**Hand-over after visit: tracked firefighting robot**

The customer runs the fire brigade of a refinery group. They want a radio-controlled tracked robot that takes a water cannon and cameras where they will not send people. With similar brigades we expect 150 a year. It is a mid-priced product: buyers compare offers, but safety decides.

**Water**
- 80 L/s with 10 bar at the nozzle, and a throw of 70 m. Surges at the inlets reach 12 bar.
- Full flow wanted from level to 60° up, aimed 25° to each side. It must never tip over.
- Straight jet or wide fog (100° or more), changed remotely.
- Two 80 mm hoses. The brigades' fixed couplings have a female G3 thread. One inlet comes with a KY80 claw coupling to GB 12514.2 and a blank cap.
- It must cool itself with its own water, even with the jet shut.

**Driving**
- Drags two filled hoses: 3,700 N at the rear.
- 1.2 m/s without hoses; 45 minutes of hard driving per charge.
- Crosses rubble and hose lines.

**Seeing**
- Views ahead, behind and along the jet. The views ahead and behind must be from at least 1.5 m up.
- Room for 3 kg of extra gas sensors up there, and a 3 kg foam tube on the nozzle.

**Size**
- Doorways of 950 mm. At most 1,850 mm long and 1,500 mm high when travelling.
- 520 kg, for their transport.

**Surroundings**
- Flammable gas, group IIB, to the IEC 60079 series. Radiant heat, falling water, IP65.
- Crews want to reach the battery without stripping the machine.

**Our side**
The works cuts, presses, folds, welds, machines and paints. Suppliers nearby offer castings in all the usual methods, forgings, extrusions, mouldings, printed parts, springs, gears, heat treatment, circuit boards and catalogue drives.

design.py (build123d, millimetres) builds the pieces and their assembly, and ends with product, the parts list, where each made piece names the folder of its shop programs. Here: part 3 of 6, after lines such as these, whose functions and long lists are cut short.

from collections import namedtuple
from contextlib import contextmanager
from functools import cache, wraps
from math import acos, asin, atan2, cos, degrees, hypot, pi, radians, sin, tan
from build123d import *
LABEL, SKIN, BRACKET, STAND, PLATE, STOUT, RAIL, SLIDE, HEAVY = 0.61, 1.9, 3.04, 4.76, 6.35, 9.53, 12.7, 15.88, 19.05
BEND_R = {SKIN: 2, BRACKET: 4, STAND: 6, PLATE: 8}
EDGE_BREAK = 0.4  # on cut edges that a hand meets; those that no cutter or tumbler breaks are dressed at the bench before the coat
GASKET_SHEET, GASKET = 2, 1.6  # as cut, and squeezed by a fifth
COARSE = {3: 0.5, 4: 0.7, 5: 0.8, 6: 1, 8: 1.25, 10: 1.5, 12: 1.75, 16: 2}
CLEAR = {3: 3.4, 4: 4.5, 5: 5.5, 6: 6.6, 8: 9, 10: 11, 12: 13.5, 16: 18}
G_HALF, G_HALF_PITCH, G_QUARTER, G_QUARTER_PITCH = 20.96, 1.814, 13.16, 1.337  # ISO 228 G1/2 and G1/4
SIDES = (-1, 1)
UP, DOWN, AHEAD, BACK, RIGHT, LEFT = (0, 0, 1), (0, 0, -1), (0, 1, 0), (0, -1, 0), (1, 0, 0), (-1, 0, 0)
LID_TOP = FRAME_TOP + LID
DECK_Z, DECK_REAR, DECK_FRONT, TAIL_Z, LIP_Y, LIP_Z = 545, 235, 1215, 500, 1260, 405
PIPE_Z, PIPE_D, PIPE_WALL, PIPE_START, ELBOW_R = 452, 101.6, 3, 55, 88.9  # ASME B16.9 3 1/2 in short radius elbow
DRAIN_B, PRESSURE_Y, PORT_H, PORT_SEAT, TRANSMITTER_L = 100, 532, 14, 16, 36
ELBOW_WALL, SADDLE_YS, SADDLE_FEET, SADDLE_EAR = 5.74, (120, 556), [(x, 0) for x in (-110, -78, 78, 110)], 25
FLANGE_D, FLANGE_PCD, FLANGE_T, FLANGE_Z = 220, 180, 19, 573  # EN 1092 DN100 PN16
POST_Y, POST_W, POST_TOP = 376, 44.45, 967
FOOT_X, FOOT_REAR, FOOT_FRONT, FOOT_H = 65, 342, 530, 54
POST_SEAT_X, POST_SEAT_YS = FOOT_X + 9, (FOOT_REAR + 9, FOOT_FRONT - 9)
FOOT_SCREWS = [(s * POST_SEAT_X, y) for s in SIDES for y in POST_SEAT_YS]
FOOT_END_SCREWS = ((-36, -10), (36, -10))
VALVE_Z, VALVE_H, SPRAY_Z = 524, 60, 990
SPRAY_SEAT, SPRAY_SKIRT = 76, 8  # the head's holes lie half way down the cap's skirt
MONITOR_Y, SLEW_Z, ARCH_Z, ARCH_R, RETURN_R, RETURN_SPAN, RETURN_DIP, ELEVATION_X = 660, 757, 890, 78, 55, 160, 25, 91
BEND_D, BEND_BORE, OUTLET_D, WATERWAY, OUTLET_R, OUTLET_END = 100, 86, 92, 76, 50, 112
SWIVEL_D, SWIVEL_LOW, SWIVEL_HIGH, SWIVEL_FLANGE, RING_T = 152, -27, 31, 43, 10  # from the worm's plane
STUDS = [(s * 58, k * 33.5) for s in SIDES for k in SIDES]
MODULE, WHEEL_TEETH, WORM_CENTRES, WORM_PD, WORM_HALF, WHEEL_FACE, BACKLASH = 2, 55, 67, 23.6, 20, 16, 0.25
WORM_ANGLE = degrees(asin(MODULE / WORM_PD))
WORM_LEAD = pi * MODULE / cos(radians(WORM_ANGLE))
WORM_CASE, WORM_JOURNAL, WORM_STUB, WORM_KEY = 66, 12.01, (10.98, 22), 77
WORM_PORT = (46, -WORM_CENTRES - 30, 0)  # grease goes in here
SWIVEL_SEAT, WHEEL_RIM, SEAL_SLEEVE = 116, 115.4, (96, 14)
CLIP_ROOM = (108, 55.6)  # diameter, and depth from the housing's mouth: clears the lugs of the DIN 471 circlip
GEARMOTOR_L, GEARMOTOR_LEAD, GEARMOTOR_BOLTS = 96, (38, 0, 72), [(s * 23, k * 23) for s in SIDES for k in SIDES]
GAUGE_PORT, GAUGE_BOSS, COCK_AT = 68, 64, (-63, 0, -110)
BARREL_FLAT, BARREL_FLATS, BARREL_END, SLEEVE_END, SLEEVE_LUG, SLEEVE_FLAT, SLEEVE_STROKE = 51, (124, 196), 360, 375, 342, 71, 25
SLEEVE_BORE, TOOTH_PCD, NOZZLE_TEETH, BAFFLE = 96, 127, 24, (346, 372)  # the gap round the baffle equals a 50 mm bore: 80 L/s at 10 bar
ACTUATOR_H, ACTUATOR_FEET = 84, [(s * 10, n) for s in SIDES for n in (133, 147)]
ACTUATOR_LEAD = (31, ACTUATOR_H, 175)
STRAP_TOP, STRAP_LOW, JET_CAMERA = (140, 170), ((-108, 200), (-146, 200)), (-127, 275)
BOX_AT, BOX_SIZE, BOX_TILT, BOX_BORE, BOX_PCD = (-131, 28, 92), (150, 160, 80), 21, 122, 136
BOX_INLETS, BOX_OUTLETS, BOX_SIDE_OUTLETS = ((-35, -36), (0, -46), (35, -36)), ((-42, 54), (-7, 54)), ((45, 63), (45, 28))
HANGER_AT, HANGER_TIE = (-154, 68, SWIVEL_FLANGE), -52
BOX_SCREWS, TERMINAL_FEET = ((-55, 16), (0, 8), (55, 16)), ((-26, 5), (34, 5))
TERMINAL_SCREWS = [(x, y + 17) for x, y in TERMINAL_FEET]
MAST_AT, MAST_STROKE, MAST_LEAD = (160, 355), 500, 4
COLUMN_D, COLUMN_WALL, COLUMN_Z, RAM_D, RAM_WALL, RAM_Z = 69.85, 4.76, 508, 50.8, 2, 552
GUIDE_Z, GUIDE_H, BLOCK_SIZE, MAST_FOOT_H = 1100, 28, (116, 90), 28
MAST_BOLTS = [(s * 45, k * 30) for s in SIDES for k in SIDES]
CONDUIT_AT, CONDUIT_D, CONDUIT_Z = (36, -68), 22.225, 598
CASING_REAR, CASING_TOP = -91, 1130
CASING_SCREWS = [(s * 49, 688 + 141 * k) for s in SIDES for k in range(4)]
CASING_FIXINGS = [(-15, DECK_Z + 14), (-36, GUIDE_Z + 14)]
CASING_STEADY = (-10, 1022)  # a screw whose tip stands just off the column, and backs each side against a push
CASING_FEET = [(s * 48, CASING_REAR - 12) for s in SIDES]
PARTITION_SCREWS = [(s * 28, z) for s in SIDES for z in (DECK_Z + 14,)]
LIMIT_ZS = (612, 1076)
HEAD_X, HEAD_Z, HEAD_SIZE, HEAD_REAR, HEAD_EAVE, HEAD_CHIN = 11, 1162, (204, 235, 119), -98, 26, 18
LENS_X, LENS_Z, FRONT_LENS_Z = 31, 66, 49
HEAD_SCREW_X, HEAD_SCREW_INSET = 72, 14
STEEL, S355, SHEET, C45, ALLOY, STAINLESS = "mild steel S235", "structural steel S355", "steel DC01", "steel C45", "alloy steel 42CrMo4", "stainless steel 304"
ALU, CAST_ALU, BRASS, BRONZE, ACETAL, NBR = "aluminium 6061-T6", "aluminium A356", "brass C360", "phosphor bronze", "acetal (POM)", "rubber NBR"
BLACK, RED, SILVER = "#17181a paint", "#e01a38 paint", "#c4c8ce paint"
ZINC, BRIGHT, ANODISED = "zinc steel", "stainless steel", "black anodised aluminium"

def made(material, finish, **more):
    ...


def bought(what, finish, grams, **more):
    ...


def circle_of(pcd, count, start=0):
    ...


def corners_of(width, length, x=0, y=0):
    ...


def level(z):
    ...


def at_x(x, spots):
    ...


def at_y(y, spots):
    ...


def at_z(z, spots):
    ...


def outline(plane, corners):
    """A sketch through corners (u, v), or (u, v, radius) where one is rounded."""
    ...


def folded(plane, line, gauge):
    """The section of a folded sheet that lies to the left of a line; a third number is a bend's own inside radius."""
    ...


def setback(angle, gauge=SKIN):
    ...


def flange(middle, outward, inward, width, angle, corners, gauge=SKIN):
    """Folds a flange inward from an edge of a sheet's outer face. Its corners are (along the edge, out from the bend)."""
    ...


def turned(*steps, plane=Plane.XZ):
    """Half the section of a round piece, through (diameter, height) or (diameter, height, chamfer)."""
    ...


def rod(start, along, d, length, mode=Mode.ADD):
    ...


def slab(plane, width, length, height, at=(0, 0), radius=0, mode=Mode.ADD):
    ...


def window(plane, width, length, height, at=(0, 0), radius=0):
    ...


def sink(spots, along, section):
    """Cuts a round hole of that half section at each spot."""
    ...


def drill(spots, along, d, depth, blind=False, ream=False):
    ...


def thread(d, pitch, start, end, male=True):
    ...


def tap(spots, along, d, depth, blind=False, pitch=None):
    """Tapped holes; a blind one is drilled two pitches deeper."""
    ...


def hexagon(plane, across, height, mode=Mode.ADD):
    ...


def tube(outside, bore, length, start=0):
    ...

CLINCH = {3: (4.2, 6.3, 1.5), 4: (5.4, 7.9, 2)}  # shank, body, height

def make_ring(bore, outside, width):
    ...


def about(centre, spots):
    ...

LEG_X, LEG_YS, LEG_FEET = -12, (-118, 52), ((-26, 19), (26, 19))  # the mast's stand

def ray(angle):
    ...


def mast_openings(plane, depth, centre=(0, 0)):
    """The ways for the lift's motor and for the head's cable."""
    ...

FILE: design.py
@made(STAINLESS, RED)
def make_riser():
    bottom, bore = PIPE_Z + ELBOW_R - FLANGE_Z, PIPE_D - 2 * ELBOW_WALL
    with BuildPart() as part:
        revolve(turned((bore, bottom), (PIPE_D, bottom), (PIPE_D, bottom + 6), (114, bottom + 16), (114, 0), (105, 0), (105, 4), (108, 4), (108, FLANGE_T - 1, 1.2), (bore, FLANGE_T - 1)))
        thread(108, 2, FLANGE_T - 1, 4)
    return part.part


FLANGE_HOLES, FLANGE_LOCKS = circle_of(FLANGE_PCD, 8, 22.5), (11, 4, 45)  # height, count and first angle of its set screws


@made(STAINLESS, RED)
def make_deck_flange():
    with BuildPart() as part:
        revolve(turned((108, 4), (109.8, 4), (109.8, 0, 0.5), (FLANGE_D, 0, 1), (FLANGE_D, FLANGE_T, 1), (108, FLANGE_T)))  # the mouth takes an O-ring 105 x 3
        thread(108, 2, FLANGE_T, 4, male=False)
        for (rim, way), (spot, _) in zip(radial(FLANGE_D, *FLANGE_LOCKS), radial(140, *FLANGE_LOCKS)):
            drill([rim], way, 8.5, 40, blind=True)
            tap([spot], way, 8, 17)
        drill(at_z(FLANGE_T, FLANGE_HOLES), DOWN, CLEAR[16], FLANGE_T)
    return part.part


@made("rubber EPDM", "black rubber")
def make_flange_gasket():
    with BuildPart() as part:
        tube(FLANGE_D - 2, 108, GASKET_SHEET)
        drill(at_z(GASKET_SHEET, FLANGE_HOLES), DOWN, CLEAR[16], GASKET_SHEET)
    return part.part

@made(STAINLESS, BRIGHT)
def make_pipe_saddle():
    """Two of them carry the jet's recoil from the pipe into the hull."""
    centre = PIPE_Z - LID_TOP
    right = [(124, 0), (124, SADDLE_EAR, 3), (63, SADDLE_EAR, 4), (63, centre, 3)]
    with BuildPart() as part:
        extrude(outline(Plane.XZ, right + [(-x, *rest) for x, *rest in right[::-1]]), HEAVY / 2, both=True)
        rod((0, -HEAVY, centre), AHEAD, PIPE_D + 0.2, 2 * HEAVY, Mode.SUBTRACT)
        drill(at_z(SADDLE_EAR, SADDLE_FEET), DOWN, 10, SADDLE_EAR)
    return part.part


@made(STAINLESS, BRIGHT)
def make_post_seat():
    """Carries the deck and the spray post on the main pipe."""
    top = DECK_Z - SKIN - PIPE_Z
    right = [(52, 22), (52, top - 34, 8), (POST_SEAT_X + 8, top - 18, 3), (POST_SEAT_X + 8, top)]
    with BuildPart() as part:
        extrude(outline(Plane.XZ, right + [(-x, *rest) for x, *rest in right[::-1]]), STOUT / 2, both=True)
        rod((0, -STOUT, 0), AHEAD, PIPE_D + 0.2, 2 * STOUT, Mode.SUBTRACT)
        tap([(s * POST_SEAT_X, 0, top) for s in SIDES], DOWN, 4, 8, blind=True)
    return part.part


@made(STAINLESS, BRIGHT)
def make_spray_boss():
    seat = PIPE_Z + PIPE_D / 2 - VALVE_Z
    with BuildPart() as part:
        revolve(turned((14, seat - 4), (23.8, seat - 4, 0.5), (23.8, seat), (30, seat), (30, 0, 0.5), (18, 0), (18, 3), (G_HALF, 3), (G_HALF, 14, 1.2), (14, 14)))
        thread(G_HALF, G_HALF_PITCH, 14, 3)
    return part.part


@made(STAINLESS, BRIGHT)
def make_port_boss():
    with BuildPart() as part:
        revolve(turned((0, -PIPE_WALL), (PORT_SEAT - 0.2, -PIPE_WALL, 0.5), (PORT_SEAT - 0.2, 0), (24, 0), (24, PORT_H, 0.5), (0, PORT_H)))
        tap([(0, 0, PORT_H)], DOWN, G_QUARTER, PORT_H + PIPE_WALL, pitch=G_QUARTER_PITCH)
    return part.part


@bought("automatic drain valve G1/4, brass, 16 bar, sprung open below 0.4 bar", "brass", 40)
def make_drain_valve():
    """Empties the waterway when the pump stops; the controller then opens both valves, so that the standpipe and the riser drain too."""
    with BuildPart() as part:
        revolve(turned((0, -10), (G_QUARTER, -10, 1), (G_QUARTER, 0), (16, 0), (16, 18, 1.5), (0, 18)))
        hexagon(Plane.XY, 19, 10)
        Hole(3)
        thread(G_QUARTER, G_QUARTER_PITCH, 0, -10)
    return part.part


@bought("flameproof pressure transmitter G1/4, 0 to 16 bar, 24 V, 4 to 20 mA, M8 socket", BRIGHT, 70)
def make_pressure_transmitter():
    with BuildPart() as part:
        revolve(turned((0, -11), (G_QUARTER, -11, 1), (G_QUARTER, 0), (18, 0), (18, TRANSMITTER_L, 2), (0, TRANSMITTER_L)))
        hexagon(level(2), 19, 10)
        thread(G_QUARTER, G_QUARTER_PITCH, 0, -11)
    return part.part


@bought("flameproof solenoid valve G1/2, 16 bar, 24 V 8 W, M8 socket", "brass", 520)
def make_spray_valve():
    with BuildPart() as part:
        hexagon(Plane.XY, 32, VALVE_H)
        slab(Plane.XZ, 32, 32, -62, (0, 38), 5)
        Hole(7)
        tap([(0, 0, 0)], UP, G_HALF, 17, pitch=G_HALF_PITCH)
        tap([(0, 0, VALVE_H)], DOWN, G_HALF, 17, pitch=G_HALF_PITCH)
    return part.part


@made(STAINLESS, BRIGHT)
def make_standpipe():
    top = SPRAY_Z - VALVE_Z - VALVE_H
    with BuildPart() as part:
        revolve(turned((13, -14), (G_HALF, -14, 1.2), (G_HALF, -3), (18, -3), (18, 0), (22.225, 0), (22.225, top), (18, top), (18, top + 3),
                       (G_HALF, top + 3), (G_HALF, top + 14, 1.2), (13, top + 14)))
        thread(G_HALF, G_HALF_PITCH, -14, -3)
        thread(G_HALF, G_HALF_PITCH, top + 14, top + 3)
    return part.part


@made(STAINLESS, "#77726a steel")
def make_spray_head():
    with BuildPart() as part:
        revolve(turned((0, 0), (44, 0, 4), (44, 18), (40, 18), (40, 21), (44, 21), (44, 28), (40, 28), (40, 31), (44, 31), (44, 44), (32, 52), (32, SPRAY_SEAT, 0.5),
                       (13.8, SPRAY_SEAT), (13.8, SPRAY_SEAT + 3), (16, SPRAY_SEAT + 3), (16, SPRAY_SEAT + 16, 1), (0, SPRAY_SEAT + 16)))
        tap([(0, 0, 0)], UP, G_HALF, 17, blind=True, pitch=G_HALF_PITCH)
        thread(16, 1.5, SPRAY_SEAT + 16, SPRAY_SEAT + 3)
        drill([(0, 0, 0)], UP, 13, SPRAY_SEAT - 3, blind=True)
        for spot, way in radial(32, SPRAY_SEAT - SPRAY_SKIRT / 2, 8):
            drill([spot], way, 3.5, 12)
    return part.part


@made(STAINLESS, "#77726a steel")
def make_spray_cap():
    """The head's eight jets strike its cone, and leave it as an umbrella of water that falls at 30 degrees over the whole robot."""
    with BuildPart() as part:
        revolve(turned((0, 0), (33, 0), (61, -SPRAY_SKIRT), (63, -SPRAY_SKIRT, 0.3), (63, 16, 1.5), (0, 16)))
        tap([(0, 0, 16)], DOWN, 16, 16, pitch=1.5)
    return part.part


FOOT_LINE = [(FOOT_X, 0), (FOOT_X, 20), (28, FOOT_H), (-28, FOOT_H), (-FOOT_X, 20), (-FOOT_X, 0)]
POST_L = POST_TOP - DECK_Z - FOOT_H


@made(SHEET, BLACK)
def make_post_foot():
    with BuildPart() as part:
        line = [(FOOT_X + 17, SKIN), (FOOT_X, SKIN), *FOOT_LINE[1:-1], (-FOOT_X, SKIN), (-FOOT_X - 17, SKIN)]
        extrude(folded(Plane.XZ.offset(-FOOT_REAR), line, SKIN), FOOT_REAR - FOOT_FRONT)
        drill(at_z(SKIN, FOOT_SCREWS), DOWN, 5, SKIN)
        drill([(0, POST_Y, FOOT_H)], DOWN, 30, SKIN)
    return part.part


@made(SHEET, BLACK)
def make_foot_end():
    root = setback(90)
    with BuildPart() as part:
        extrude(outline(Plane.XZ, [(FOOT_X, root), *FOOT_LINE[1:-1], (-FOOT_X, root)]), SKIN)
        flange((0, 0, root), DOWN, BACK, 2 * FOOT_X, 90, [(FOOT_X, 13, 3), (-FOOT_X, 13, 3)])
        drill(at_z(SKIN, FOOT_END_SCREWS), DOWN, CLEAR[4], SKIN)
    return part.part


@made(STEEL, BLACK)
def make_spray_post():
    with BuildPart() as part:
        slab(Plane.XY, POST_W, POST_W, POST_L, radius=4)
        window(Plane.XY, POST_W - 4, POST_W - 4, POST_L, radius=2)
    return part.part


@made(STEEL, BLACK)
def make_post_cap():
    with BuildPart() as part:
        slab(Plane.XY, POST_W - 2, POST_W - 2, BRACKET, radius=3)
        drill([(0, 0, BRACKET)], DOWN, 23, BRACKET)
    return part.part


# ---------------------------------------------------------------- Monitor swivels: z along the waterway from the worm's plane

SPIGOT = [(98, -25, 0.5), (90.01, -25), (90.01, 25), (86.5, 25), (86.5, 28.15), (89.6, 28.15), (89.6, 34), (85.2, 34), (85.2, 38), (89.6, 38),
          (89.6, 42, 1), (WATERWAY, 42)]  # two four-point bearings, a DIN 471 circlip and an O-ring 85 x 3
BASE_Z = FLANGE_Z + FLANGE_T + GASKET - SLEW_Z
BASE_BODY = [(FLANGE_D, BASE_Z), (FLANGE_D, BASE_Z + FLANGE_T), (136, BASE_Z + FLANGE_T), (136, BASE_Z + FLANGE_T + 6), (126, BASE_Z + FLANGE_T + 13), (126, -90), (134, -83), (184, -68), (184, -46), (176, -41)]


def spigot_keyway():
    with BuildSketch(Plane.YZ.offset(41.5)) as keyway:
        SlotOverall(20, 6, rotation=90)  # DIN 6885
    extrude(keyway.sketch, 5, mode=Mode.SUBTRACT)


@made(CAST_ALU, "#2a2b2e paint")
def make_monitor_base():
    with BuildPart() as part:
        revolve(turned((100, BASE_Z), *BASE_BODY, (98, -41), *SPIGOT, (WATERWAY, -45), (100, -80)))
        spigot_keyway()
        drill(at_z(BASE_Z, FLANGE_HOLES), UP, CLEAR[16], FLANGE_T)
        tap([COCK_AT], RIGHT, G_QUARTER, 14, pitch=G_QUARTER_PITCH)
    return part.part


@bought("drain cock G1/4, 16 bar, with a wing handle", "red plastic", 45, material=BRASS)
def make_drain_cock():
    with BuildPart() as part:
        revolve(turned((0, -10), (G_QUARTER, -10, 1), (G_QUARTER, 0), (16, 0), (16, 22, 2), (0, 22)))
        hexagon(Plane.XY, 17, 7)
        extrude(outline(Plane.XZ, [(-7, 14), (7, 14), (19, 20, 3), (19, 30, 4), (0, 25, 6), (-19, 30, 4), (-19, 20, 3)]), 3, both=True)
        rod((0, 0, 11), AHEAD, 6, 15)
        thread(G_QUARTER, G_QUARTER_PITCH, 0, -10)
    return part.part


@made(STAINLESS, BRIGHT)
def make_swivel_ring():
    low = SWIVEL_LOW - RING_T
    with BuildPart() as part:
        revolve(turned((99, low, 0.5), (SWIVEL_D - 1, low, 2), (SWIVEL_D - 1, SWIVEL_LOW, 0.5), (SWIVEL_SEAT - 0.1, SWIVEL_LOW), (SWIVEL_SEAT - 0.1, -25, 0.4), (108, -25), (108, -28), (99, -28)))
        tap(at_z(SWIVEL_LOW, STUDS), DOWN, 8, RING_T)
    return part.part


@made(ALU, SILVER)
def make_swivel_housing():
    height, seat, (room, depth) = SWIVEL_HIGH - SWIVEL_LOW, SWIVEL_SEAT / 2, CLIP_ROOM
    with BuildPart() as part:
        with BuildSketch(level(SWIVEL_LOW)) as plan:
            Circle(SWIVEL_D / 2)
            with Locations((0, -WORM_CENTRES + 10)):
                RectangleRounded(2 * WORM_CASE, 80, 3)
            fillet([v for v in plan.vertices() if abs(abs(v.X) - WORM_CASE) < 0.01 and v.Y > -50], 14)
        extrude(amount=height)
        sink([(0, 0, SWIVEL_LOW)], UP, [(0, 0), (seat + 0.5, 0), (seat, 0.5), (seat, 52), (room / 2, 52), (room / 2, depth), (52, depth), (52, height), (0, height)])
        drill([(-SWIVEL_D / 2, 0, 27.5)], RIGHT, 3, 25)  # what passes the seal weeps out here, short of the bearings
        drill(at_z(SWIVEL_LOW, STUDS), UP, CLEAR[8], height)
        rod((-WORM_CASE, -WORM_CENTRES, 0), RIGHT, 29, 2 * WORM_CASE, Mode.SUBTRACT)
        for s in SIDES:
            rod((s * WORM_CASE, -WORM_CENTRES, 0), (-s, 0, 0), 32, 12, Mode.SUBTRACT)  # bearings 6201
            tap(at_x(s * WORM_CASE, about((-WORM_CENTRES, 0), GEARMOTOR_BOLTS)), (-s, 0, 0), 4, 9, blind=True)
        tap([WORM_PORT], AHEAD, 6, 17)
    return part.part


SWIVEL_BEARING = "sealed four-point contact thin-section ball bearing 90 x 116 x 13, static 20 kN radial and 45 kN axial"


@bought(SWIVEL_BEARING, "steel", 120)
def make_swivel_bearing_inner():
    with BuildPart() as part:
        revolve(turned((90, 0), (101, 0), (101, 4), (108, 4), (108, 9), (101, 9), (101, 13), (90, 13)))
    return part.part


@bought(SWIVEL_BEARING, "steel", 175)
def make_swivel_bearing_outer():
    with BuildPart() as part:
        revolve(turned((105.5, 0), (SWIVEL_SEAT, 0), (SWIVEL_SEAT, 13), (105.5, 13), (105.5, 9.05), (108.1, 9.05), (108.1, 3.95), (105.5, 3.95)))
    return part.part


WHEEL_PD = WHEEL_TEETH * WORM_LEAD / pi
WORM_TIP, WORM_ROOT = WORM_PD + 2 * MODULE, WORM_PD - 2.5 * MODULE


def throat(z):
    """How far the wheel's teeth rise to follow the worm, at z from its middle."""
    return WORM_TIP / 2 * (1 - cos(asin(2 * z / WORM_TIP)))


def wheel_section(z):
    pitch_r, pressure = WHEEL_PD / 2, atan2(tan(radians(20)), cos(radians(WORM_ANGLE)))
    root, tip = pitch_r - 1.25 * MODULE + throat(z), pitch_r + MODULE + throat(z)
    twist = degrees(z * tan(radians(WORM_ANGLE)) / pitch_r)

    def half_tooth(r):
        roll = acos(pitch_r * cos(pressure) / r)
        return (WORM_LEAD / 2 - BACKLASH + 2 * throat(z) * tan(pressure)) / WHEEL_PD + tan(pressure) - pressure - tan(roll) + roll

    rising, falling = ([ray(s * half_tooth(r)) * r for r in (root, (root + tip) / 2, tip)] for s in SIDES)
    with BuildLine() as tooth:
        ThreePointArc(*rising)
        Line(rising[-1], falling[-1])
        ThreePointArc(*falling[::-1])
        Line(falling[0], rising[0].rotate(Axis.Z, 360 / WHEEL_TEETH))
    with BuildSketch(level(z)) as sketch:
        make_face([edge.rotate(Axis.Z, 360 * k / WHEEL_TEETH + twist) for k in range(WHEEL_TEETH) for edge in tooth.edges()])
    return sketch.sketch


@bought("stock throated worm wheel, CuSn12, module 2, 55 teeth, one start right hand, finish bored 90 with keyway", "bronze", 570, material=BRONZE)
def make_worm_wheel():
    """Its teeth are throated: they wrap 70 degrees of the worm, and touch it along a line."""
    with BuildPart() as part:
        loft([wheel_section(k * WHEEL_FACE / 2) for k in (-1, 0, 1)])
        Cylinder(WHEEL_RIM / 2, 2 * WHEEL_FACE, mode=Mode.INTERSECT)
        rod((0, 0, -12), UP, 100, 24)
        sink([(0, 0, -12)], UP, [(0, 0), (45.5, 0), (45.05, 0.5), (45.05, 23.5), (45.5, 24), (0, 24)])
        window(level(-12), 47.8, 6, 24, (23.9, 0))  # DIN 6885 keyway
    return part.part


WORM_GROOVE = WORM_LEAD / 2 - 2.5 * MODULE * tan(radians(20))


@made(C45, "steel")
def make_worm():
    """Its thread is induction hardened, and its stub is keyed into the gear motor's hollow output."""
    seat, turns, (stub_d, reach) = WORM_CASE - 12, 4, WORM_STUB
    mouth = WORM_GROOVE / 2 + (WORM_TIP + 1 - WORM_ROOT) / 2 * tan(radians(20))
    half = [(17, WORM_HALF), (17, seat, 0.3), (WORM_JOURNAL, seat), (WORM_JOURNAL, seat + 10, 0.3), (0, seat + 10)]
    driven = [*half[:-1], (stub_d, seat + 10), (stub_d, WORM_CASE + reach, 0.5), (0, WORM_CASE + reach)]
    with BuildPart() as groove:
        section = outline(Plane.XZ, [(WORM_ROOT / 2, -WORM_GROOVE / 2), (WORM_TIP / 2 + 0.5, -mouth), (WORM_TIP / 2 + 0.5, mouth), (WORM_ROOT / 2, WORM_GROOVE / 2)])
        sweep(section, Edge.make_helix(WORM_LEAD, WORM_LEAD, WORM_PD / 2), is_frenet=True)
    with BuildPart() as part:
        revolve(turned(*[(d, -z, *rest) for d, z, *rest in half[::-1]], (WORM_TIP, -WORM_HALF), (WORM_TIP, WORM_HALF), *driven, plane=Plane.YZ))
        for k in range(-turns, turns):
            with Locations((0, 0, k * WORM_LEAD)):
                add(groove.part, mode=Mode.SUBTRACT)
        with BuildSketch(Plane.YZ.offset(3)), Locations((0, WORM_KEY)):
            SlotOverall(16, 4, rotation=90)  # DIN 6885 keyway
        extrude(amount=3, mode=Mode.SUBTRACT)
    return part.part


@made(ALU, SILVER)
def make_worm_cap():
    with BuildPart() as part:
        slab(Plane.XY, 54, 54, 5, radius=4)
        rod((0, 0, 5), UP, 44, 17)
        chamfer(part.edges().sort_by(Axis.Z)[-1], 2)
        rod((0, 0, 0), DOWN, 31.9, 2)
        rod((0, 0, -2), UP, 26, 4, Mode.SUBTRACT)
        drill(at_z(5, GEARMOTOR_BOLTS), DOWN, CLEAR[4], 5)
    return part.part


def gearmotor(*output):
    with BuildPart() as part:
        slab(Plane.XY, 54, 54, 5, radius=4)
        revolve(turned((0, 0), (26, 0), (26, -2), (31.9, -2), (31.9, 0), (52, 0), (52, 34), (56, 36), (56, GEARMOTOR_L - 12), (50, GEARMOTOR_L - 4), (36, GEARMOTOR_L), (0, GEARMOTOR_L)))
        rod(GEARMOTOR_LEAD, LEFT, 14, 14)
        for d, start, end in output:
            rod((0, 0, start), UP, d + 0.05, end - start, Mode.SUBTRACT)
        drill(at_z(5, GEARMOTOR_BOLTS), DOWN, CLEAR[4], 5)
    return part.part


SWIVEL_MOTOR = "flameproof planetary gear motor 24 V 40 W, 54:1, 56 rpm, 5.5 N m, keyed hollow output 11, with multi-turn absolute encoder"
MAST_MOTOR = "flameproof planetary gear motor 24 V 40 W, 10:1, 300 rpm, 1.1 N m, with multi-turn absolute encoder"


@bought(SWIVEL_MOTOR, "black paint", 900)
def make_swivel_motor():
    return gearmotor((20, 0, 24), (30, 23.9, 28.1))


@bought(SWIVEL_MOTOR, "steel", 60)
def make_swivel_motor_shaft():
    with BuildPart() as part:
        revolve(turned((11, 0), (20, 0), (20, 24), (30, 24), (30, 28), (0, 28), (0, 24), (11, 24)))
        window(Plane.XY, 7.3, 4, 24, (3.65, 0))
    return part.part


# ---------------------------------------------------------------- Monitor waterway

def bent_pipe(d, radius, *points):
    """A round bar along straights that are joined by bends of one radius."""
    with BuildPart() as part:
        with BuildLine() as path:
            FilletPolyline(*points, radius=radius)
        with BuildSketch(Plane(points[0], z_dir=Vector(points[1]) - Vector(points[0]))):
            Circle(d / 2)
        sweep(path=path.wire())
    return part.part


ARCH_H, RETURN_H = ARCH_Z - SLEW_Z, SWIVEL_FLANGE + 2 + RETURN_R
BEND_HUB = [(111, SWIVEL_FLANGE), (111, SWIVEL_FLANGE + 4), (92, SWIVEL_FLANGE + 14), (0, SWIVEL_FLANGE + 14)]
ARCH_END = ELEVATION_X + SWIVEL_HIGH - 2


def arch_pipe(d, start=0, end=0):
    return bent_pipe(d, ARCH_R, (0, 0, SWIVEL_HIGH - start), (0, 0, ARCH_H), (ARCH_END + end, 0, ARCH_H))


def arch_bead():
    """The cast bead round the foot of the arch."""
    return Solid.make_torus(BEND_D / 2 - 0.5, 3, Plane((0, 0, ARCH_H - ARCH_R), AHEAD, UP)).rotate(Axis((ARCH_R, 0, ARCH_H - ARCH_R), AHEAD), 12)


def return_pipe(d, start=0, end=0):
    return bent_pipe(d, RETURN_R, (0, 0, SWIVEL_HIGH - start), (0, 0, RETURN_H), (0, RETURN_SPAN, RETURN_H), (0, RETURN_SPAN, ARCH_END - ELEVATION_X - end))


def outlet_pipe(d, start=0, end=0):
    return bent_pipe(d, OUTLET_R, (0, 0, -38 + start), (0, 0, -ELEVATION_X), (0, OUTLET_END - 30 + end, -ELEVATION_X))


def bend_flange():
    """The flange of a bend, with its pilot for the swivel housing."""
    revolve(turned((0, SWIVEL_HIGH - 2), (103.9, SWIVEL_HIGH - 2), (103.9, SWIVEL_HIGH), (SWIVEL_D, SWIVEL_HIGH), (SWIVEL_D, SWIVEL_FLANGE), *BEND_HUB))
    rod((0, 0, SWIVEL_HIGH - 2), UP, *SEAL_SLEEVE, Mode.SUBTRACT)
    drill(at_z(SWIVEL_HIGH, STUDS), UP, CLEAR[8], SWIVEL_FLANGE - SWIVEL_HIGH)


@made(STAINLESS, BRIGHT)
def make_seal_sleeve():
    """Pressed into a bend with retaining compound; the spigot's O-ring turns in it."""
    seat, length = SEAL_SLEEVE
    with BuildPart() as part:
        revolve(turned((90, 0, 1), (seat + 0.06, 0), (seat + 0.06, length, 0.5), (90, length)))
    return part.part


@made(CAST_ALU, SILVER)
def make_arch_bend():
    with BuildPart() as part:
        add(arch_pipe(BEND_D))
        add(arch_bead())
        bend_flange()
        with Locations(Plane((0, -GAUGE_BOSS, GAUGE_PORT), z_dir=AHEAD)):
            Cone(12, 14, 20, align=(Align.CENTER, Align.CENTER, Align.MIN))
        add(arch_pipe(BEND_BORE, 3, 1), mode=Mode.SUBTRACT)
        tap([(0, -GAUGE_BOSS, GAUGE_PORT)], AHEAD, G_QUARTER, 23, pitch=G_QUARTER_PITCH)
    return part.part


@made(CAST_ALU, SILVER)
def make_return_bend():
    with BuildPart() as part:
        add(return_pipe(BEND_D))
        bend_flange()
        add(return_pipe(BEND_BORE, 3, 1), mode=Mode.SUBTRACT)
    return part.part


OUTLET_COLLARS = [[(0, z - 7), (84, z - 7), (98, z)] for z in (-33, OUTLET_END - 35)]
OUTLET_LEG = Plane((0, 0, -ELEVATION_X), RIGHT, UP)


@made(CAST_ALU, SILVER)
def make_outlet_bend():
    end = OUTLET_END
    with BuildPart() as part:
        add(outlet_pipe(OUTLET_D))
        revolve(turned(*OUTLET_COLLARS[0], *SPIGOT[:-1], (0, SPIGOT[-1][1])))
        revolve(turned(*OUTLET_COLLARS[1], (98, end - 30), (91.7, end - 30), (91.7, end - 27), (87, end - 27), (87, end - 23), (90, end - 23), (90, end, 1.5), (0, end),
                       plane=OUTLET_LEG), Axis(OUTLET_LEG.origin, AHEAD))  # the groove takes an O-ring 87 x 3
        add(outlet_pipe(WATERWAY, 85, 35), mode=Mode.SUBTRACT)
        thread(90, 2, (0, end, -ELEVATION_X), (0, end - 23, -ELEVATION_X))
        spigot_keyway()
    return part.part


@bought("pressure gauge 63 mm, 25 bar, on a siphon stem G1/4", "#e4e6ee steel", 260, material=STAINLESS)
def make_pressure_gauge():
    dial = Vector(-58, -50, -53)
    with BuildPart() as part:
        add(bent_pipe(8, 9, (0, 0, 0), (0, dial.Y, 0), (dial.X, dial.Y, 0), (dial.X, dial.Y, -28)))
        hexagon(Plane.XZ, 17, 8)
        rod((0, 0, 0), AHEAD, G_QUARTER, 11)
        case = turned((0, 12), (60, 12, 2), (60, -10), (65, -10), (65, -18, 2), (56, -18), (56, -16), (0, -16), plane=Plane(dial))
        revolve(case, Axis(dial, AHEAD))
        thread(G_QUARTER, G_QUARTER_PITCH, (0, 0, 0), (0, 11, 0))
    return part.part


# ---------------------------------------------------------------- Nozzle: z along the jet from the elevation axis, y up

SPIDER_END = OUTLET_END + LABEL + SLIDE


@made(ALU, ANODISED)
def make_nozzle_barrel():
    mouth, (first, last) = OUTLET_END - 21, BARREL_FLATS
    slide = SLEEVE_BORE - 0.2  # leaves room for the hard anodising
    with BuildPart() as part:
        revolve(turned((90, mouth), (91.8, mouth), (91.8, mouth - 8, 0.6), (110, mouth - 8, 2), (110, last + 8, 2), (slide, last + 8),
                       (slide, 298), (90.7, 298), (90.7, 302), (slide, 302), (slide, BARREL_END, 1),  # a sliding O-ring 90 x 3, squeezed 12%
                       (86, BARREL_END), (WATERWAY, BARREL_END - 6), (WATERWAY, SPIDER_END), (91, SPIDER_END), (91, SPIDER_END - 5), (90, SPIDER_END - 5)))
        thread(90, 2, mouth, SPIDER_END - 5, male=False)
        window(level(first), 60, 10, last - first, (0, BARREL_FLAT + 5))
        tap(at_y(BARREL_FLAT, ACTUATOR_FEET), BACK, 4, 8, blind=True)
        for s in SIDES:
            window(level(first), 10, 60, last - first, (s * (BARREL_FLAT + 5), 0))
            tap([(s * BARREL_FLAT, 0, n) for n in STRAP_TOP], (-s, 0, 0), 4, 8, blind=True)
    return part.part


@made(STAINLESS, BRIGHT)
def make_baffle_spider():
    with BuildPart() as part:
        with BuildSketch() as star:
            Circle(14)
            with PolarLocations(25, 3, 90):
                Rectangle(44, 10)
            Circle(43.8, mode=Mode.INTERSECT)
            fillet([v for v in star.vertices() if abs(hypot(v.X, v.Y) - 14) < 0.01 and abs(v.Y) > 0.01], 4)
        extrude(amount=SLIDE)
        tap([(0, 0, SLIDE)], DOWN, 12, SLIDE)
    return part.part


@made(STAINLESS, BRIGHT)
def make_nozzle_shim():
    """Its thickness is picked so that the barrel comes tight with the actuator on top."""
    return make_ring(WATERWAY + 1, 87, LABEL)


@made(STAINLESS, BRIGHT)
def make_baffle_stem():
    seat, face = BAFFLE
    with BuildPart() as part:
        revolve(turned((0, OUTLET_END - 1), (12, OUTLET_END - 1, 1), (12, SPIDER_END - 3), (9.5, SPIDER_END - 3), (9.5, SPIDER_END), (15.875, SPIDER_END),
                       (15.875, seat), (12, seat), (12, face + 17, 1), (0, face + 17)))
        thread(12, 1.75, OUTLET_END - 1, SPIDER_END - 3)
        thread(12, 1.75, face + 17, face - 4)
    return part.part


@made(ALU, ANODISED)
def make_baffle():
    seat, face = BAFFLE
    with BuildPart() as part:
        revolve(turned((0, seat), (20, seat), (44, seat + 12), (80, face - 5), (80, face, 1), (0, face)))
        drill([(0, 0, face)], DOWN, 12.1, face - seat)
    return part.part


@made(ALU, ANODISED)
def make_pattern_sleeve():
    """Drawn back, it lets the sheet from the baffle out through the teeth as a 120 degree fog; pushed out, its bore turns the sheet into a straight jet."""
    end, floor = SLEEVE_END, SLEEVE_END - 7
    with BuildPart() as part:
        revolve(turned((SLEEVE_BORE, 208, 1.5), (116, 208, 3), (116, 312), (146, 330), (146, end, 2), (136, end, EDGE_BREAK), (136, floor), (116, floor), (SLEEVE_BORE, floor - 6)))
        window(level(SLEEVE_LUG - 10), 50, 10, 20, (0, SLEEVE_FLAT + 5))
        tap([(0, SLEEVE_FLAT, SLEEVE_LUG)], BACK, 6, 12, blind=True)
        tap(at_z(floor, circle_of(TOOTH_PCD, 4, 45)), DOWN, 3, 8, blind=True)
    return part.part


@made(STAINLESS, BRIGHT)
def make_tooth_ring():
    tooth = outline(Plane.XY, [(61, -5), (50, -2.5, 1.5), (50, 2.5, 1.5), (61, 5)])
    with BuildPart() as part:
        with BuildSketch():
            Circle(67.7)
            Circle(59.5, mode=Mode.SUBTRACT)
            with PolarLocations(0, NOZZLE_TEETH):
                add(tooth)
        extrude(amount=STAND)
        drill(at_z(STAND, circle_of(TOOTH_PCD, 4, 45)), DOWN, CLEAR[3], STAND)
    return part.part


ACTUATOR = "flameproof linear actuator 24 V 20 W, 500 N, 6 mm/s, stroke 25, with potentiometer"


@bought(ACTUATOR, "black paint", 620)
def make_sleeve_actuator():
    with BuildPart() as part:
        rod((0, ACTUATOR_H, 156), UP, 42, 140)
        fillet(part.edges().filter_by(GeomType.CIRCLE), 5)
        slab(level(126), 32, 5, 68, (0, BARREL_FLAT + 2.5))
        slab(level(162), 26, 18, 32, (0, BARREL_FLAT + 12))
        rod(ACTUATOR_LEAD, LEFT, 13, 14)
        rod((0, ACTUATOR_H, 296), DOWN, 14.1, 60, Mode.SUBTRACT)
        drill(at_y(BARREL_FLAT + 5, ACTUATOR_FEET), BACK, CLEAR[4], 5)
    return part.part


@bought(ACTUATOR, BRIGHT, 110)
def make_actuator_rod():
    with BuildPart() as part:
        rod((0, ACTUATOR_H, SLEEVE_LUG), DOWN, 14, SLEEVE_LUG - 236)
        slab(level(SLEEVE_LUG - 9), 18, 21, 18, (0, SLEEVE_FLAT + 10.5))
        drill([(0, SLEEVE_FLAT, SLEEVE_LUG)], AHEAD, CLEAR[6], 21)
    return part.part


@made(STEEL, BLACK)
def make_camera_strap():
    (first, last), ((_, n), (low, _)) = STRAP_TOP, STRAP_LOW
    with BuildPart() as part:
        extrude(outline(Plane.YZ, [(14, first - 12, 8), (14, last + 12, 8), (-80, n + 16, 20), (low - 14, n + 16, 8), (low - 14, n - 16, 8), (-88, n - 16, 20), (-14, first - 12, 8)]),
                BRACKET / 2, both=True)
        drill(at_x(BRACKET / 2, [(0, first), (0, last), *STRAP_LOW]), LEFT, CLEAR[4], BRACKET)
    return part.part


@made(SHEET, BLACK)
def make_camera_case():
    half_x, half_y, depth, root = BARREL_FLAT, 49, 95, setback(90)
    with BuildPart() as part:
        slab(Plane.XY, 2 * (half_x - root), 2 * (half_y - root), -SKIN)
        for s in SIDES:
            for middle, way, edge, half in (((s * (half_x - root), 0, 0), (s, 0, 0), half_y, half_y - SKIN - 0.3), ((0, s * (half_y - root), 0), (0, s, 0), half_x, half_x - SKIN - 0.3)):
                right = [(edge - root - 2, 3), (half, 7), (half, depth - root)]
                flange(middle, way, DOWN, 2 * (edge - root - 2), 90, right + [(-u, v) for u, v in right[::-1]])
            drill([(s * half_x, y - JET_CAMERA[0], n - JET_CAMERA[1]) for y, n in STRAP_LOW], (-s, 0, 0), CLINCH[4][0], SKIN)
        drill([(0, 0, 0)], DOWN, 72.5, SKIN)
    return part.part


# ---------------------------------------------------------------- Cameras: z outward from the wall that carries them

CAN_FLOOR, CAN_END, MODULE_BACK = -53, -65, -34
CAN_ENTRIES, MODULE_SCREWS = [(s * 17, 0) for s in SIDES], [(0, s * 29.5) for s in SIDES]


@made(ALU, "#e6e8ea paint")
def make_camera_bezel():
    with BuildPart() as part:
        revolve(turned((56.2, -15, 0.5), (72, -15, 1), (72, -5), (69.6, -5), (69.6, -2.3), (72, -2.3), (72, 0), (92, 0), (92, 11, 3),
                       (66, 11), (48, 3), (48, 1), (56.2, 1)))  # the groove takes an O-ring 69 x 2
        thread(72, 1.5, -15, -5)
    return part.part


@bought("toughened glass disc 56 x 6", "clear", 37, material="glass")
def make_camera_window():
    with BuildPart() as part:
        rod((0, 0, 1), DOWN, 56, 6)
    return part.part


@made(ALU, BLACK)
def make_camera_can():
    """A flameproof housing: the bezel and the glands hold by five threads or more, and the window is cemented over 10 mm."""
    with BuildPart() as part:
        revolve(turned((0, CAN_END), (80, CAN_END, 1.5), (80, -SKIN, 0.5), (72.8, -SKIN, 0.4), (72.8, -5.5), (72, -5.5), (72, -17), (73, -17), (73, -21),
                       (68, -21), (68, CAN_FLOOR), (0, CAN_FLOOR)))
        thread(72, 1.5, -5.5, -17, male=False)
        tap(at_z(CAN_END, CAN_ENTRIES), UP, 16, CAN_FLOOR - CAN_END, pitch=1.5)
        tap(at_z(CAN_FLOOR, MODULE_SCREWS), DOWN, 3, 7, blind=True)
    return part.part


@bought("low-light camera module 1080p, 12 V 2 W, with lens, infrared ring, foot, and spring terminals that loop a second camera through", "black plastic", 70)
def make_camera_module():
    with BuildPart() as part:
        slab(level(CAN_FLOOR), 10, 66, 2, radius=4)
        slab(level(CAN_FLOOR), 10, 30, MODULE_BACK - CAN_FLOOR)
        slab(level(MODULE_BACK), 44, 38, 10, radius=3)
        revolve(turned((0, MODULE_BACK), (26, MODULE_BACK), (26, -20), (52, -20), (52, -12), (22, -12), (22, -7), (14, -7), (12, -9), (0, -9)))
        for lamp in at_z(-12, circle_of(37, 8)):
            rod(lamp, UP, 6, 4)
        drill(at_z(CAN_FLOOR, MODULE_SCREWS), UP, CLEAR[3], 2)
    return part.part


# ---------------------------------------------------------------- Junction box

BOX_PLACE = Pos(BOX_AT) * Rot(X=BOX_TILT)
BOX_FLOOR, BOX_LID_T, BOX_SPIGOT, BOX_RING = 14, 20, 12, -8
BOX_SEAT, SCALLOP_D, BOX_SCALLOPS = 15, 14, circle_of(BOX_PCD + 4, 8, 22.5)  # the screws' heads lie in notches of the lid's rim


@made(ALU, BLACK)
def make_junction_box():
    width, length, height = BOX_SIZE
    with BuildPart() as part:
        slab(Plane.XY, width, length, height, radius=6)
        chamfer(part.edges().filter_by(Plane.XY), EDGE_BREAK)
        sink([(0, 0, height)], DOWN, [(0, 0), (BOX_BORE / 2 + 1, 0), (BOX_BORE / 2, 1), (BOX_BORE / 2, height - BOX_FLOOR), (0, height - BOX_FLOOR)])
        tap(at_z(height, circle_of(BOX_PCD, 8, 22.5)), DOWN, 5, 12, blind=True)
        tap(at_z(0, BOX_INLETS), UP, 16, BOX_FLOOR, pitch=1.5)
        tap(at_z(BOX_FLOOR, TERMINAL_SCREWS), DOWN, 4, 8.2, blind=True)
        tap(at_y(length / 2, BOX_SCREWS), BACK, 6, 13, blind=True)
        for outlets, way in ((at_y(length / 2, BOX_OUTLETS), BACK), (at_x(width / 2, BOX_SIDE_OUTLETS), LEFT)):
            tap(outlets, way, 16, 11, blind=True, pitch=1.5)
            drill(outlets, way, 10, 44)
    return part.part


@made(ALU, "#6d747b paint")
def make_box_lid():
    spigot, groove = BOX_BORE - 0.15, BOX_BORE - 4.8  # O-ring 117 x 3
    with BuildPart() as part:
        revolve(turned((0, 6), (110, 6), (110, -BOX_SPIGOT), (spigot, -BOX_SPIGOT, 0.5), (spigot, BOX_RING - 2), (groove, BOX_RING - 2), (groove, BOX_RING + 2),
                       (spigot, BOX_RING + 2), (spigot, 0), (148, 0), (148, BOX_LID_T, 1.5), (0, BOX_LID_T)))
        for spot in at_z(BOX_SEAT, BOX_SCALLOPS):
            rod(spot, UP, SCALLOP_D, BOX_LID_T, Mode.SUBTRACT)
        drill(at_z(BOX_SEAT, circle_of(BOX_PCD, 8, 22.5)), DOWN, CLEAR[5], BOX_SEAT)
    return part.part


@made(STAINLESS, BRIGHT)
def make_box_label():
    with BuildPart() as part:
        slab(Plane.XY, 72, 46, LABEL, radius=2)
    return part.part


@bought("spring terminal block, 20 ways, 6 A, on two pillars", "grey plastic", 110)
def make_terminal_block():
    with BuildPart() as part:
        slab(level(40), 100, 20, 24, (-2, 5), 3)
        slab(level(24), 12, 42, 43, (10, 34), 2)
        for foot in at_z(BOX_FLOOR, TERMINAL_FEET):
            rod(foot, UP, 10, 32)
            slab(level(BOX_FLOOR), 12, 30, 3, (foot[0], foot[1] + 8), 3)
        drill(at_z(BOX_FLOOR, TERMINAL_SCREWS), UP, CLEAR[4], 3)
    return part.part

@made(STEEL, BLACK)
def make_box_bracket():
    left, right, heel = BOX_AT[0] - 76, -60, -48
    top = (BOX_PLACE * Pos(0, BOX_SIZE[1] / 2 + STAND, 30)).position
    toe = top.Y + (top.Z - SWIVEL_FLANGE) * tan(radians(BOX_TILT))
    with BuildPart() as part:
        extrude(folded(Plane.YZ.offset(left), [(heel, SWIVEL_FLANGE), (toe, SWIVEL_FLANGE), (top.Y, top.Z)], STAND), right - left)
        slab(level(SWIVEL_FLANGE), 30, 90, STAND, (right, 0), 4)
        rod((0, 0, SWIVEL_FLANGE), UP, BEND_D + 12, STAND, Mode.SUBTRACT)
        flange((left + 52, heel, SWIVEL_FLANGE + STAND), BACK, DOWN, 104, 90, [(52, 42, 3), (-52, 42, 3)], STAND)
        window(level(SWIVEL_FLANGE), 102, 86, STAND, (BOX_AT[0] - 3, HANGER_AT[1] - 43), 15)
        drill(at_z(SWIVEL_FLANGE, STUDS[:2]), UP, CLEAR[8], STAND)
        face = Plane(BOX_PLACE)
        drill([face.from_local_coords(spot) for spot in at_y(BOX_SIZE[1] / 2, BOX_SCREWS)], face.y_dir, 7, STAND)
    return part.part


@made(STEEL, BLACK)
def make_cable_hanger():
    with BuildPart() as part:
        extrude(outline(Plane.XZ, [(13, 0), (-13, 0), (-13, HANGER_TIE - 10, 4), (13, HANGER_TIE - 10, 4)]), -BRACKET)
        for s in SIDES:
            window(Plane.XZ, 3.2, 8, -BRACKET, (s * 6, HANGER_TIE), 1)
    return part.part


# ---------------------------------------------------------------- Mast: x and y from the column's axis

COLUMN_BORE, COLUMN_L = COLUMN_D - 2 * COLUMN_WALL, GUIDE_Z + 16 - COLUMN_Z
RAM_L, CONDUIT_L = HEAD_Z - RAM_Z, HEAD_Z - CONDUIT_Z
MAST_MOTOR_Z, MAST_BEARING_Z, PISTON_Z = COLUMN_Z - 10, COLUMN_Z + 3, RAM_Z - 20
PLUG_SCREW, PISTON_SCREW, PISTON_SPIGOT, COLLAR_H = 7, 12, 22, 24
PISTON_PLAY = 0.7  # the acetal still slides in the tube's drawn bore when it is damp and at 90 C
GUTTER, COLUMN_DOGS = 12, ((DECK_Z + MAST_FOOT_H / 2, 2), (GUIDE_Z + 8, 1))
BLOCK_REAR = -BLOCK_SIZE[1] / 2


def radial(d, z, count=3, start=90):
    """Spots round a diameter, each with the way to the axis."""
    return [((x, y, z), (-2 * x / d, -2 * y / d, 0)) for x, y in circle_of(d, count, start)]


@made(STEEL, BLACK)
def make_mast_stand():
    with BuildPart() as part:
        slab(Plane.XY, 120, 178, -RAIL, (3.5, -29), 4)
        mast_openings(Plane.XY, RAIL)
        tap(at_z(0, MAST_BOLTS), DOWN, 8, RAIL)
        tap(at_z(0, CASING_FEET), DOWN, 5, RAIL)
    return part.part


@made(STEEL, BLACK)
def make_stand_leg():
    with BuildPart() as part:
        extrude(folded(Plane.YZ, [(34, STAND), (0, STAND), (0, DECK_Z - SKIN - RAIL - LID_TOP)], STAND), 43, both=True)
        drill(at_z(STAND, LEG_FEET), DOWN, 10, STAND)
    return part.part


@made(ALU, BLACK)
def make_mast_foot():
    with BuildPart() as part:
        slab(Plane.XY, *BLOCK_SIZE, MAST_FOOT_H, radius=3)
        rod((0, 0, 0), UP, COLUMN_D + 0.15, MAST_FOOT_H, Mode.SUBTRACT)
        drill(at_z(MAST_FOOT_H, MAST_BOLTS), DOWN, CLEAR[8], MAST_FOOT_H)
        tap([(x, BLOCK_REAR, z - DECK_Z) for x, z in PARTITION_SCREWS], AHEAD, 4, 8, blind=True)
        for s in SIDES:
            tap([(0, -s * BLOCK_REAR, MAST_FOOT_H / 2)], (0, -s, 0), 8, 11)
            tap([(s * BLOCK_SIZE[0] / 2, CASING_FIXINGS[0][0], CASING_FIXINGS[0][1] - DECK_Z)], (-s, 0, 0), 4, 8, blind=True)
    return part.part


@made(ALU, BLACK)
def make_mast_column():
    with BuildPart() as part:
        tube(COLUMN_D, COLUMN_BORE, COLUMN_L)
        for spot, way in radial(COLUMN_D, PLUG_SCREW):
            drill([spot], way, CLEAR[4], COLUMN_WALL + 1)
        for spot, way in radial(COLUMN_D, GUTTER + 2, start=30):  # drains
            drill([spot], way, 4.5, COLUMN_WALL + 1)
        for z, count in COLUMN_DOGS:
            for spot, way in radial(COLUMN_D, z - COLUMN_Z, count):
                drill([spot], way, 5.6, COLUMN_WALL + 1)
    return part.part


@bought("dog-point set screw ISO 4028 M8 x 12", BRIGHT, 3, material=STAINLESS)
def make_dog_screw():
    with BuildPart() as part:
        revolve(turned((0, -4), (5.5, -4), (5.5, 0), (8, 0), (8, 8, 0.6), (0, 8)))
        hexagon(level(8), 4, -4, Mode.SUBTRACT)
        thread(8, COARSE[8], 8, 0)
    return part.part


@made(ALU, "aluminium")
def make_column_plug():
    seat = MAST_BEARING_Z - COLUMN_Z
    with BuildPart() as part:
        revolve(turned((32, -10, 0.5), (76, -10, 0.5), (76, 0, 0.5), (COLUMN_BORE - 0.2, 0), (COLUMN_BORE - 0.2, GUTTER, 1), (44, GUTTER + 1), (40, seat + 14), (32, seat + 14, 0.5),
                       (32, seat + 11.4), (33.7, seat + 11.4), (33.7, seat + 9.95), (32, seat + 9.95), (32, seat), (26, seat), (26, -7), (32, -7)))  # 6201 and DIN 472
        tap(at_z(-10, GEARMOTOR_BOLTS), UP, 4, 10)
        for spot, way in radial(COLUMN_BORE - 0.2, PLUG_SCREW):
            tap([spot], way, 4, 9, blind=True)
    return part.part


@bought(MAST_MOTOR, "black paint", 850)
def make_mast_motor():
    return gearmotor((8, 0, 14))


@bought(MAST_MOTOR, "steel", 15)
def make_mast_motor_shaft():
    with BuildPart() as part:
        revolve(turned((0, -26), (7.98, -26, 0.5), (7.98, 14), (0, 14)))
        window(level(-26), 2, 8, 22, (4.5, 0))
    return part.part


LEAD_SCREW = "lead screw Tr16 x 4, 570 long, with machined ends and bronze nut"
LIFT_STOP_Z = RAM_Z + PISTON_SPIGOT + MAST_STROKE


@bought(LEAD_SCREW, "steel", 760)
def make_lead_screw():
    shoulder, top = MAST_BEARING_Z + 10 - MAST_MOTOR_Z, LIFT_STOP_Z - MAST_MOTOR_Z
    with BuildPart() as part:
        revolve(turned((0, 5), (12.01, 5, 0.5), (12.01, shoulder - 11.1), (11.5, shoulder - 11.1), (11.5, shoulder - 10), (12.01, shoulder - 10),
                       (12.01, shoulder), (16, shoulder), (16, top, 1), (0, top)))
        tap([(0, 0, top)], DOWN, 6, 14)
        with BuildSketch(level(5)):
            Circle(4)
            with Locations((4.5, 0)):
                Rectangle(2, 8, mode=Mode.SUBTRACT)
        extrude(amount=23, mode=Mode.SUBTRACT)
    return part.part


@made(STAINLESS, BRIGHT)
def make_lift_stop():
    with BuildPart() as part:
        tube(38, CLEAR[6], BRACKET)
    return part.part


@bought(LEAD_SCREW, "bronze", 110)
def make_lead_nut():
    with BuildPart() as part:
        hexagon(Plane.XY, 32, -5)
        rod((0, 0, 0), UP, 26, 26)
        Hole(8.05)
        thread(26, 1.5, 0, 26)
    return part.part


@made(ACETAL, "white plastic")
def make_ram_piston():
    spigot = RAM_D - 2 * RAM_WALL - 0.2
    with BuildPart() as part:
        revolve(turned((0, -20), (COLUMN_BORE - PISTON_PLAY, -20, 1), (COLUMN_BORE - PISTON_PLAY, 0, 1), (spigot, 0), (spigot, PISTON_SPIGOT, 1), (0, PISTON_SPIGOT)))
        tap([(0, 0, -20)], UP, 26, 20 + PISTON_SPIGOT, pitch=1.5)
        for spot, way in radial(spigot, PISTON_SCREW):
            tap([spot], way, 4, 11)
    return part.part


@made(STAINLESS, BRIGHT)
def make_mast_ram():
    with BuildPart() as part:
        tube(RAM_D, RAM_D - 2 * RAM_WALL, RAM_L)
        for spot, way in radial(RAM_D, PISTON_SCREW):
            drill([spot], way, CLEAR[4], RAM_WALL + 1)
    return part.part


@made(ALU, BLACK)
def make_guide_block():
    half = BLOCK_SIZE[0] / 2
    with BuildPart() as part:
        extrude(outline(Plane.XY, [(-half, CASING_REAR + 4, 3), (half, CASING_REAR + 4, 3), (half, -12, 6), (30, 43, 14), (-30, 43, 14), (-half, -12, 6)]), GUIDE_H)
        rod((0, 0, 0), UP, COLUMN_D + 0.15, 16, Mode.SUBTRACT)
        rod((0, 0, 0), UP, 58, GUIDE_H, Mode.SUBTRACT)
        rod((*CONDUIT_AT, 0), UP, 28, GUIDE_H, Mode.SUBTRACT)
        tap([(0, 43, 8)], BACK, 8, 9)
        tap([(x, BLOCK_REAR - 14, 0) for x in (-40, -5)], UP, 4, 8, blind=True)
        for s in SIDES:
            tap([(s * half, CASING_FIXINGS[1][0], CASING_FIXINGS[1][1] - GUIDE_Z)], (-s, 0, 0), 4, 8, blind=True)
    return part.part


def guide_bush(shaft, seat, depth, *top):
    """A flanged bush whose barb snaps under the guide block."""
    with BuildPart() as part:
        revolve(turned((shaft + 0.35, -depth - 4, 0.6), (seat - 0.6, -depth - 4), (seat + 0.7, -depth - 0.6), (seat + 0.7, -depth - 0.1), (seat, -depth - 0.1), (seat, 0),
                       *top, (shaft + 0.35, top[-1][1])))
    return part.part


WIPER_D, WIPER_SEAT = 60.3, 2


@made(ACETAL, "black plastic")
def make_ram_bush():
    return guide_bush(RAM_D, 58, GUIDE_H - 16, (66, 0), (66, 6, 1), (WIPER_D, 6), (WIPER_D, WIPER_SEAT))


@bought("press-in rod wiper 2 x 2 3/8 in, NBR", "black rubber", 6, material=NBR)
def make_ram_wiper():
    with BuildPart() as part:
        revolve(turned((RAM_D + 2, 0), (WIPER_D + 0.1, 0), (WIPER_D + 0.1, 4), (RAM_D + 5, 4), (RAM_D + 1, 6.5), (RAM_D - 0.4, 6.5), (RAM_D - 0.4, 5.5)))
    return part.part


@made(ACETAL, "black plastic")
def make_conduit_bush():
    return guide_bush(CONDUIT_D, 28, GUIDE_H, (33, 0), (33, 2), (CONDUIT_D + 2, 5))


@made(STAINLESS, BRIGHT)
def make_head_conduit():
    """Carries the head's cable, and keeps the head from turning."""
    with BuildPart() as part:
        tube(CONDUIT_D, CONDUIT_D - 4, CONDUIT_L)
    return part.part


@bought("split rubber cable bush 18 x 5", "black rubber", 4, material=NBR)
def make_cable_bush():
    return make_ring(5.2, CONDUIT_D - 3.8, 14)


HEAD_TIES, LOOP_TIE, LIMIT_TIES = ((12, 650), (12, 780), (12, 890)), (-48, 890), [(48, z) for z in (585, 640, 770, 900, 1020)]
LIMIT_SCREWS = [[(CONDUIT_AT[0] + s * 13, z) for s in SIDES] for z in LIMIT_ZS]


@made(SHEET, BLACK)
def make_mast_partition():
    with BuildPart() as part:
        extrude(folded(Plane.YZ, [(BLOCK_REAR, DECK_Z + 3), (BLOCK_REAR, GUIDE_Z), (BLOCK_REAR - 24, GUIDE_Z)], SKIN), 56, both=True)
        window(level(GUIDE_Z - 9), 60, 80, 10, (40, BLOCK_REAR))
        drill([(x, BLOCK_REAR - 14, GUIDE_Z) for x in (-40, -5)], DOWN, CLEAR[4], SKIN)
        drill(at_y(BLOCK_REAR, PARTITION_SCREWS), BACK, CLEAR[4], SKIN)
        drill(at_y(BLOCK_REAR, sum(LIMIT_SCREWS, [])), BACK, CLINCH[3][0], SKIN)
        drill(at_y(BLOCK_REAR, [LOOP_TIE]), BACK, CLEAR[4], SKIN)
        for x, z in (*HEAD_TIES, *LIMIT_TIES):
            for s in SIDES:
                window(Plane.XZ.offset(-BLOCK_REAR), 2.5, 7, SKIN, (x + s * 4, z), 1)
    return part.part


@bought("flat inductive limit switch, intrinsically safe (Ex ia), NAMUR 8.2 V, sensing 5 mm, with a lead and M8 plug", "#d98a1c plastic", 15)
def make_limit_switch():
    """Senses the foot of the conduit across 2 mm, shortly before each end of the stroke; the encoder counts the rest."""
    with BuildPart() as part:
        slab(Plane.XY, 34, 14, 3, radius=2)
        slab(Plane.XY, 16, 14, 8)
        drill([(s * 13, 0, 3) for s in SIDES], DOWN, CLEAR[3], 3)
    return part.part


@made(SHEET, BLACK)
def make_right_casing():
    return casing_side(1)


@made(SHEET, BLACK)
def make_left_casing():
    return casing_side(-1)


def casing_side(s):
    half = BLOCK_SIZE[0] / 2 + SKIN
    with BuildPart() as part:
        line = [(s * x, y) for x, y in ((half - 20, CASING_REAR), (half, CASING_REAR), (half, 2), (half - 18, 34))]
        extrude(folded(level(DECK_Z), line[::s], SKIN), CASING_TOP - DECK_Z)
        window(level(DECK_Z), 2 * half + 2, 60, MAST_FOOT_H + 10, (0, 27))
        drill(at_x(s * half, CASING_FIXINGS), (-s, 0, 0), CLEAR[4], SKIN)
        drill(at_x(s * half, [CASING_STEADY]), (-s, 0, 0), CLINCH[4][0], SKIN)
        drill([(x, CASING_REAR, z) for x, z in CASING_SCREWS if x * s > 0], AHEAD, CLINCH[4][0], SKIN)
    return part.part


@made(SHEET, BLACK)
def make_casing_back():
    with BuildPart() as part:
        extrude(folded(Plane.YZ, [(CASING_REAR - 21, DECK_Z), (CASING_REAR, DECK_Z), (CASING_REAR, CASING_TOP)], SKIN), BLOCK_SIZE[0] / 2 + SKIN, both=True)
        drill(at_y(CASING_REAR, CASING_SCREWS), BACK, CLEAR[4], SKIN)
        drill([(-16, CASING_REAR, DECK_Z + 36)], BACK, 22, SKIN)
        drill(at_z(DECK_Z, CASING_FEET), UP, CLEAR[5], SKIN)
    return part.part


def collar_screws(d, z):
    """Two set screws at a right angle press a tube against the wall of its collar, so that it cannot rock"""
    return radial(d, z - COLLAR_H + 8, 4, -30)[:2]


def collar(outside, bore):
    with BuildPart() as part:
        revolve(turned((bore + 0.1, -COLLAR_H, 0.6), (outside, -COLLAR_H, 1), (outside, 0), (bore + 0.1, 0)))
        for spot, way in collar_screws(outside, 0):
            tap([spot], way, 6, (outside - bore) / 2 + 1)
    return part.part


RAM_COLLAR, CONDUIT_COLLAR = 68, 40


@made(STEEL, BLACK)
def make_ram_collar():
    return collar(RAM_COLLAR, RAM_D)


@made(STEEL, BLACK)
def make_conduit_collar():
    return collar(CONDUIT_COLLAR, CONDUIT_D)


HEAD_HALF = [(HEAD_SIZE[0] / 2 - HEAD_CHIN, 0), (HEAD_SIZE[0] / 2, HEAD_CHIN), (HEAD_SIZE[0] / 2, HEAD_SIZE[2] - HEAD_EAVE), (HEAD_SIZE[0] / 2 - HEAD_EAVE, HEAD_SIZE[2])]
HEAD_LINE = HEAD_HALF + [(-x, z) for x, z in HEAD_HALF[::-1]]
HEAD_SILL = HEAD_HALF[0][0] - 2
HEAD_SCREWS = corners_of(2 * HEAD_SCREW_X, HEAD_SIZE[1] - 2 * HEAD_SCREW_INSET)
HEAD_AT = (HEAD_X, HEAD_REAR + HEAD_SIZE[1] / 2)
SENSOR_Y, SENSOR_PLATE, SENSOR_SCREWS, SENSOR_TAPS = -13, (130, 160), corners_of(110, 140), corners_of(80, 100)  # on the head's roof


@made(STEEL, BLACK)
def make_head_floor():
    with BuildPart() as part:
        slab(Plane.XY, 2 * HEAD_SILL, HEAD_SIZE[1], BRACKET, HEAD_AT, 2)
        drill(at_z(0, about(HEAD_AT, HEAD_SCREWS)), UP, CLEAR[4], BRACKET)
        drill(at_z(0, [CONDUIT_AT]), UP, 19, BRACKET)
    return part.part


@made(SHEET, BLACK)
def make_head_hood():
    end, brow = HEAD_SIZE[1] / 2 - SKIN, HEAD_SIZE[1] / 2 - HEAD_EAVE - 1.5
    (x, eave), slant, lap = HEAD_HALF[2], HEAD_EAVE * 2 ** 0.5, setback(45) + 0.5
    with BuildPart() as part:
        extrude(folded(Plane.XZ.offset(end), HEAD_LINE, SKIN), -end - brow)
        for s in SIDES:
            line = [(s * u, z) for u, z in (*HEAD_HALF[:3], (x - lap / 2 ** 0.5, eave + lap / 2 ** 0.5))]
            extrude(folded(Plane.XZ.offset(-brow), line[::s], SKIN), brow - end)
            facet = Plane((s * x, 0, eave), (0, s, 0), (s, 0, 1))
            extrude(outline(facet, [(s * brow, lap), (s * (end - 2), lap), (s * brow, slant - lap - 1)]), SKIN, dir=(-s, 0, -1))
        drill(at_z(HEAD_SIZE[2], about((0, SENSOR_Y), SENSOR_SCREWS)), DOWN, CLINCH[4][0], SKIN)
    return part.part


@made(ALU, BLACK)
def make_sensor_plate():
    """Takes up to 3 kg of extra gas sensors."""
    with BuildPart() as part:
        slab(Plane.XY, *SENSOR_PLATE, PLATE, radius=6)
        drill(at_z(PLATE, SENSOR_SCREWS), DOWN, CLEAR[4], PLATE)
        tap(at_z(PLATE, SENSOR_TAPS), DOWN, 5, PLATE)
    return part.part


def head_end(top, lens):
    root = BRACKET + setback(90)
    foot = HEAD_HALF[0][0] + root
    extrude(outline(Plane.XZ, [(foot, root), *top, (-foot, root)]), -SKIN)
    flange((0, 0, root), DOWN, AHEAD, 2 * HEAD_SILL, 90, [(HEAD_SILL, 18, 3), (-HEAD_SILL, 18, 3)])
    drill(at_y(0, [lens]), AHEAD, 72.5, SKIN)
    drill([(s * HEAD_SCREW_X, HEAD_SCREW_INSET, BRACKET) for s in SIDES], UP, CLINCH[4][0], SKIN)


@made(SHEET, BLACK)
def make_head_back():
    with BuildPart() as part:
        head_end([(*c, SKIN + BEND_R[SKIN]) for c in HEAD_LINE[1:-1]], (LENS_X, LENS_Z))
    return part.part
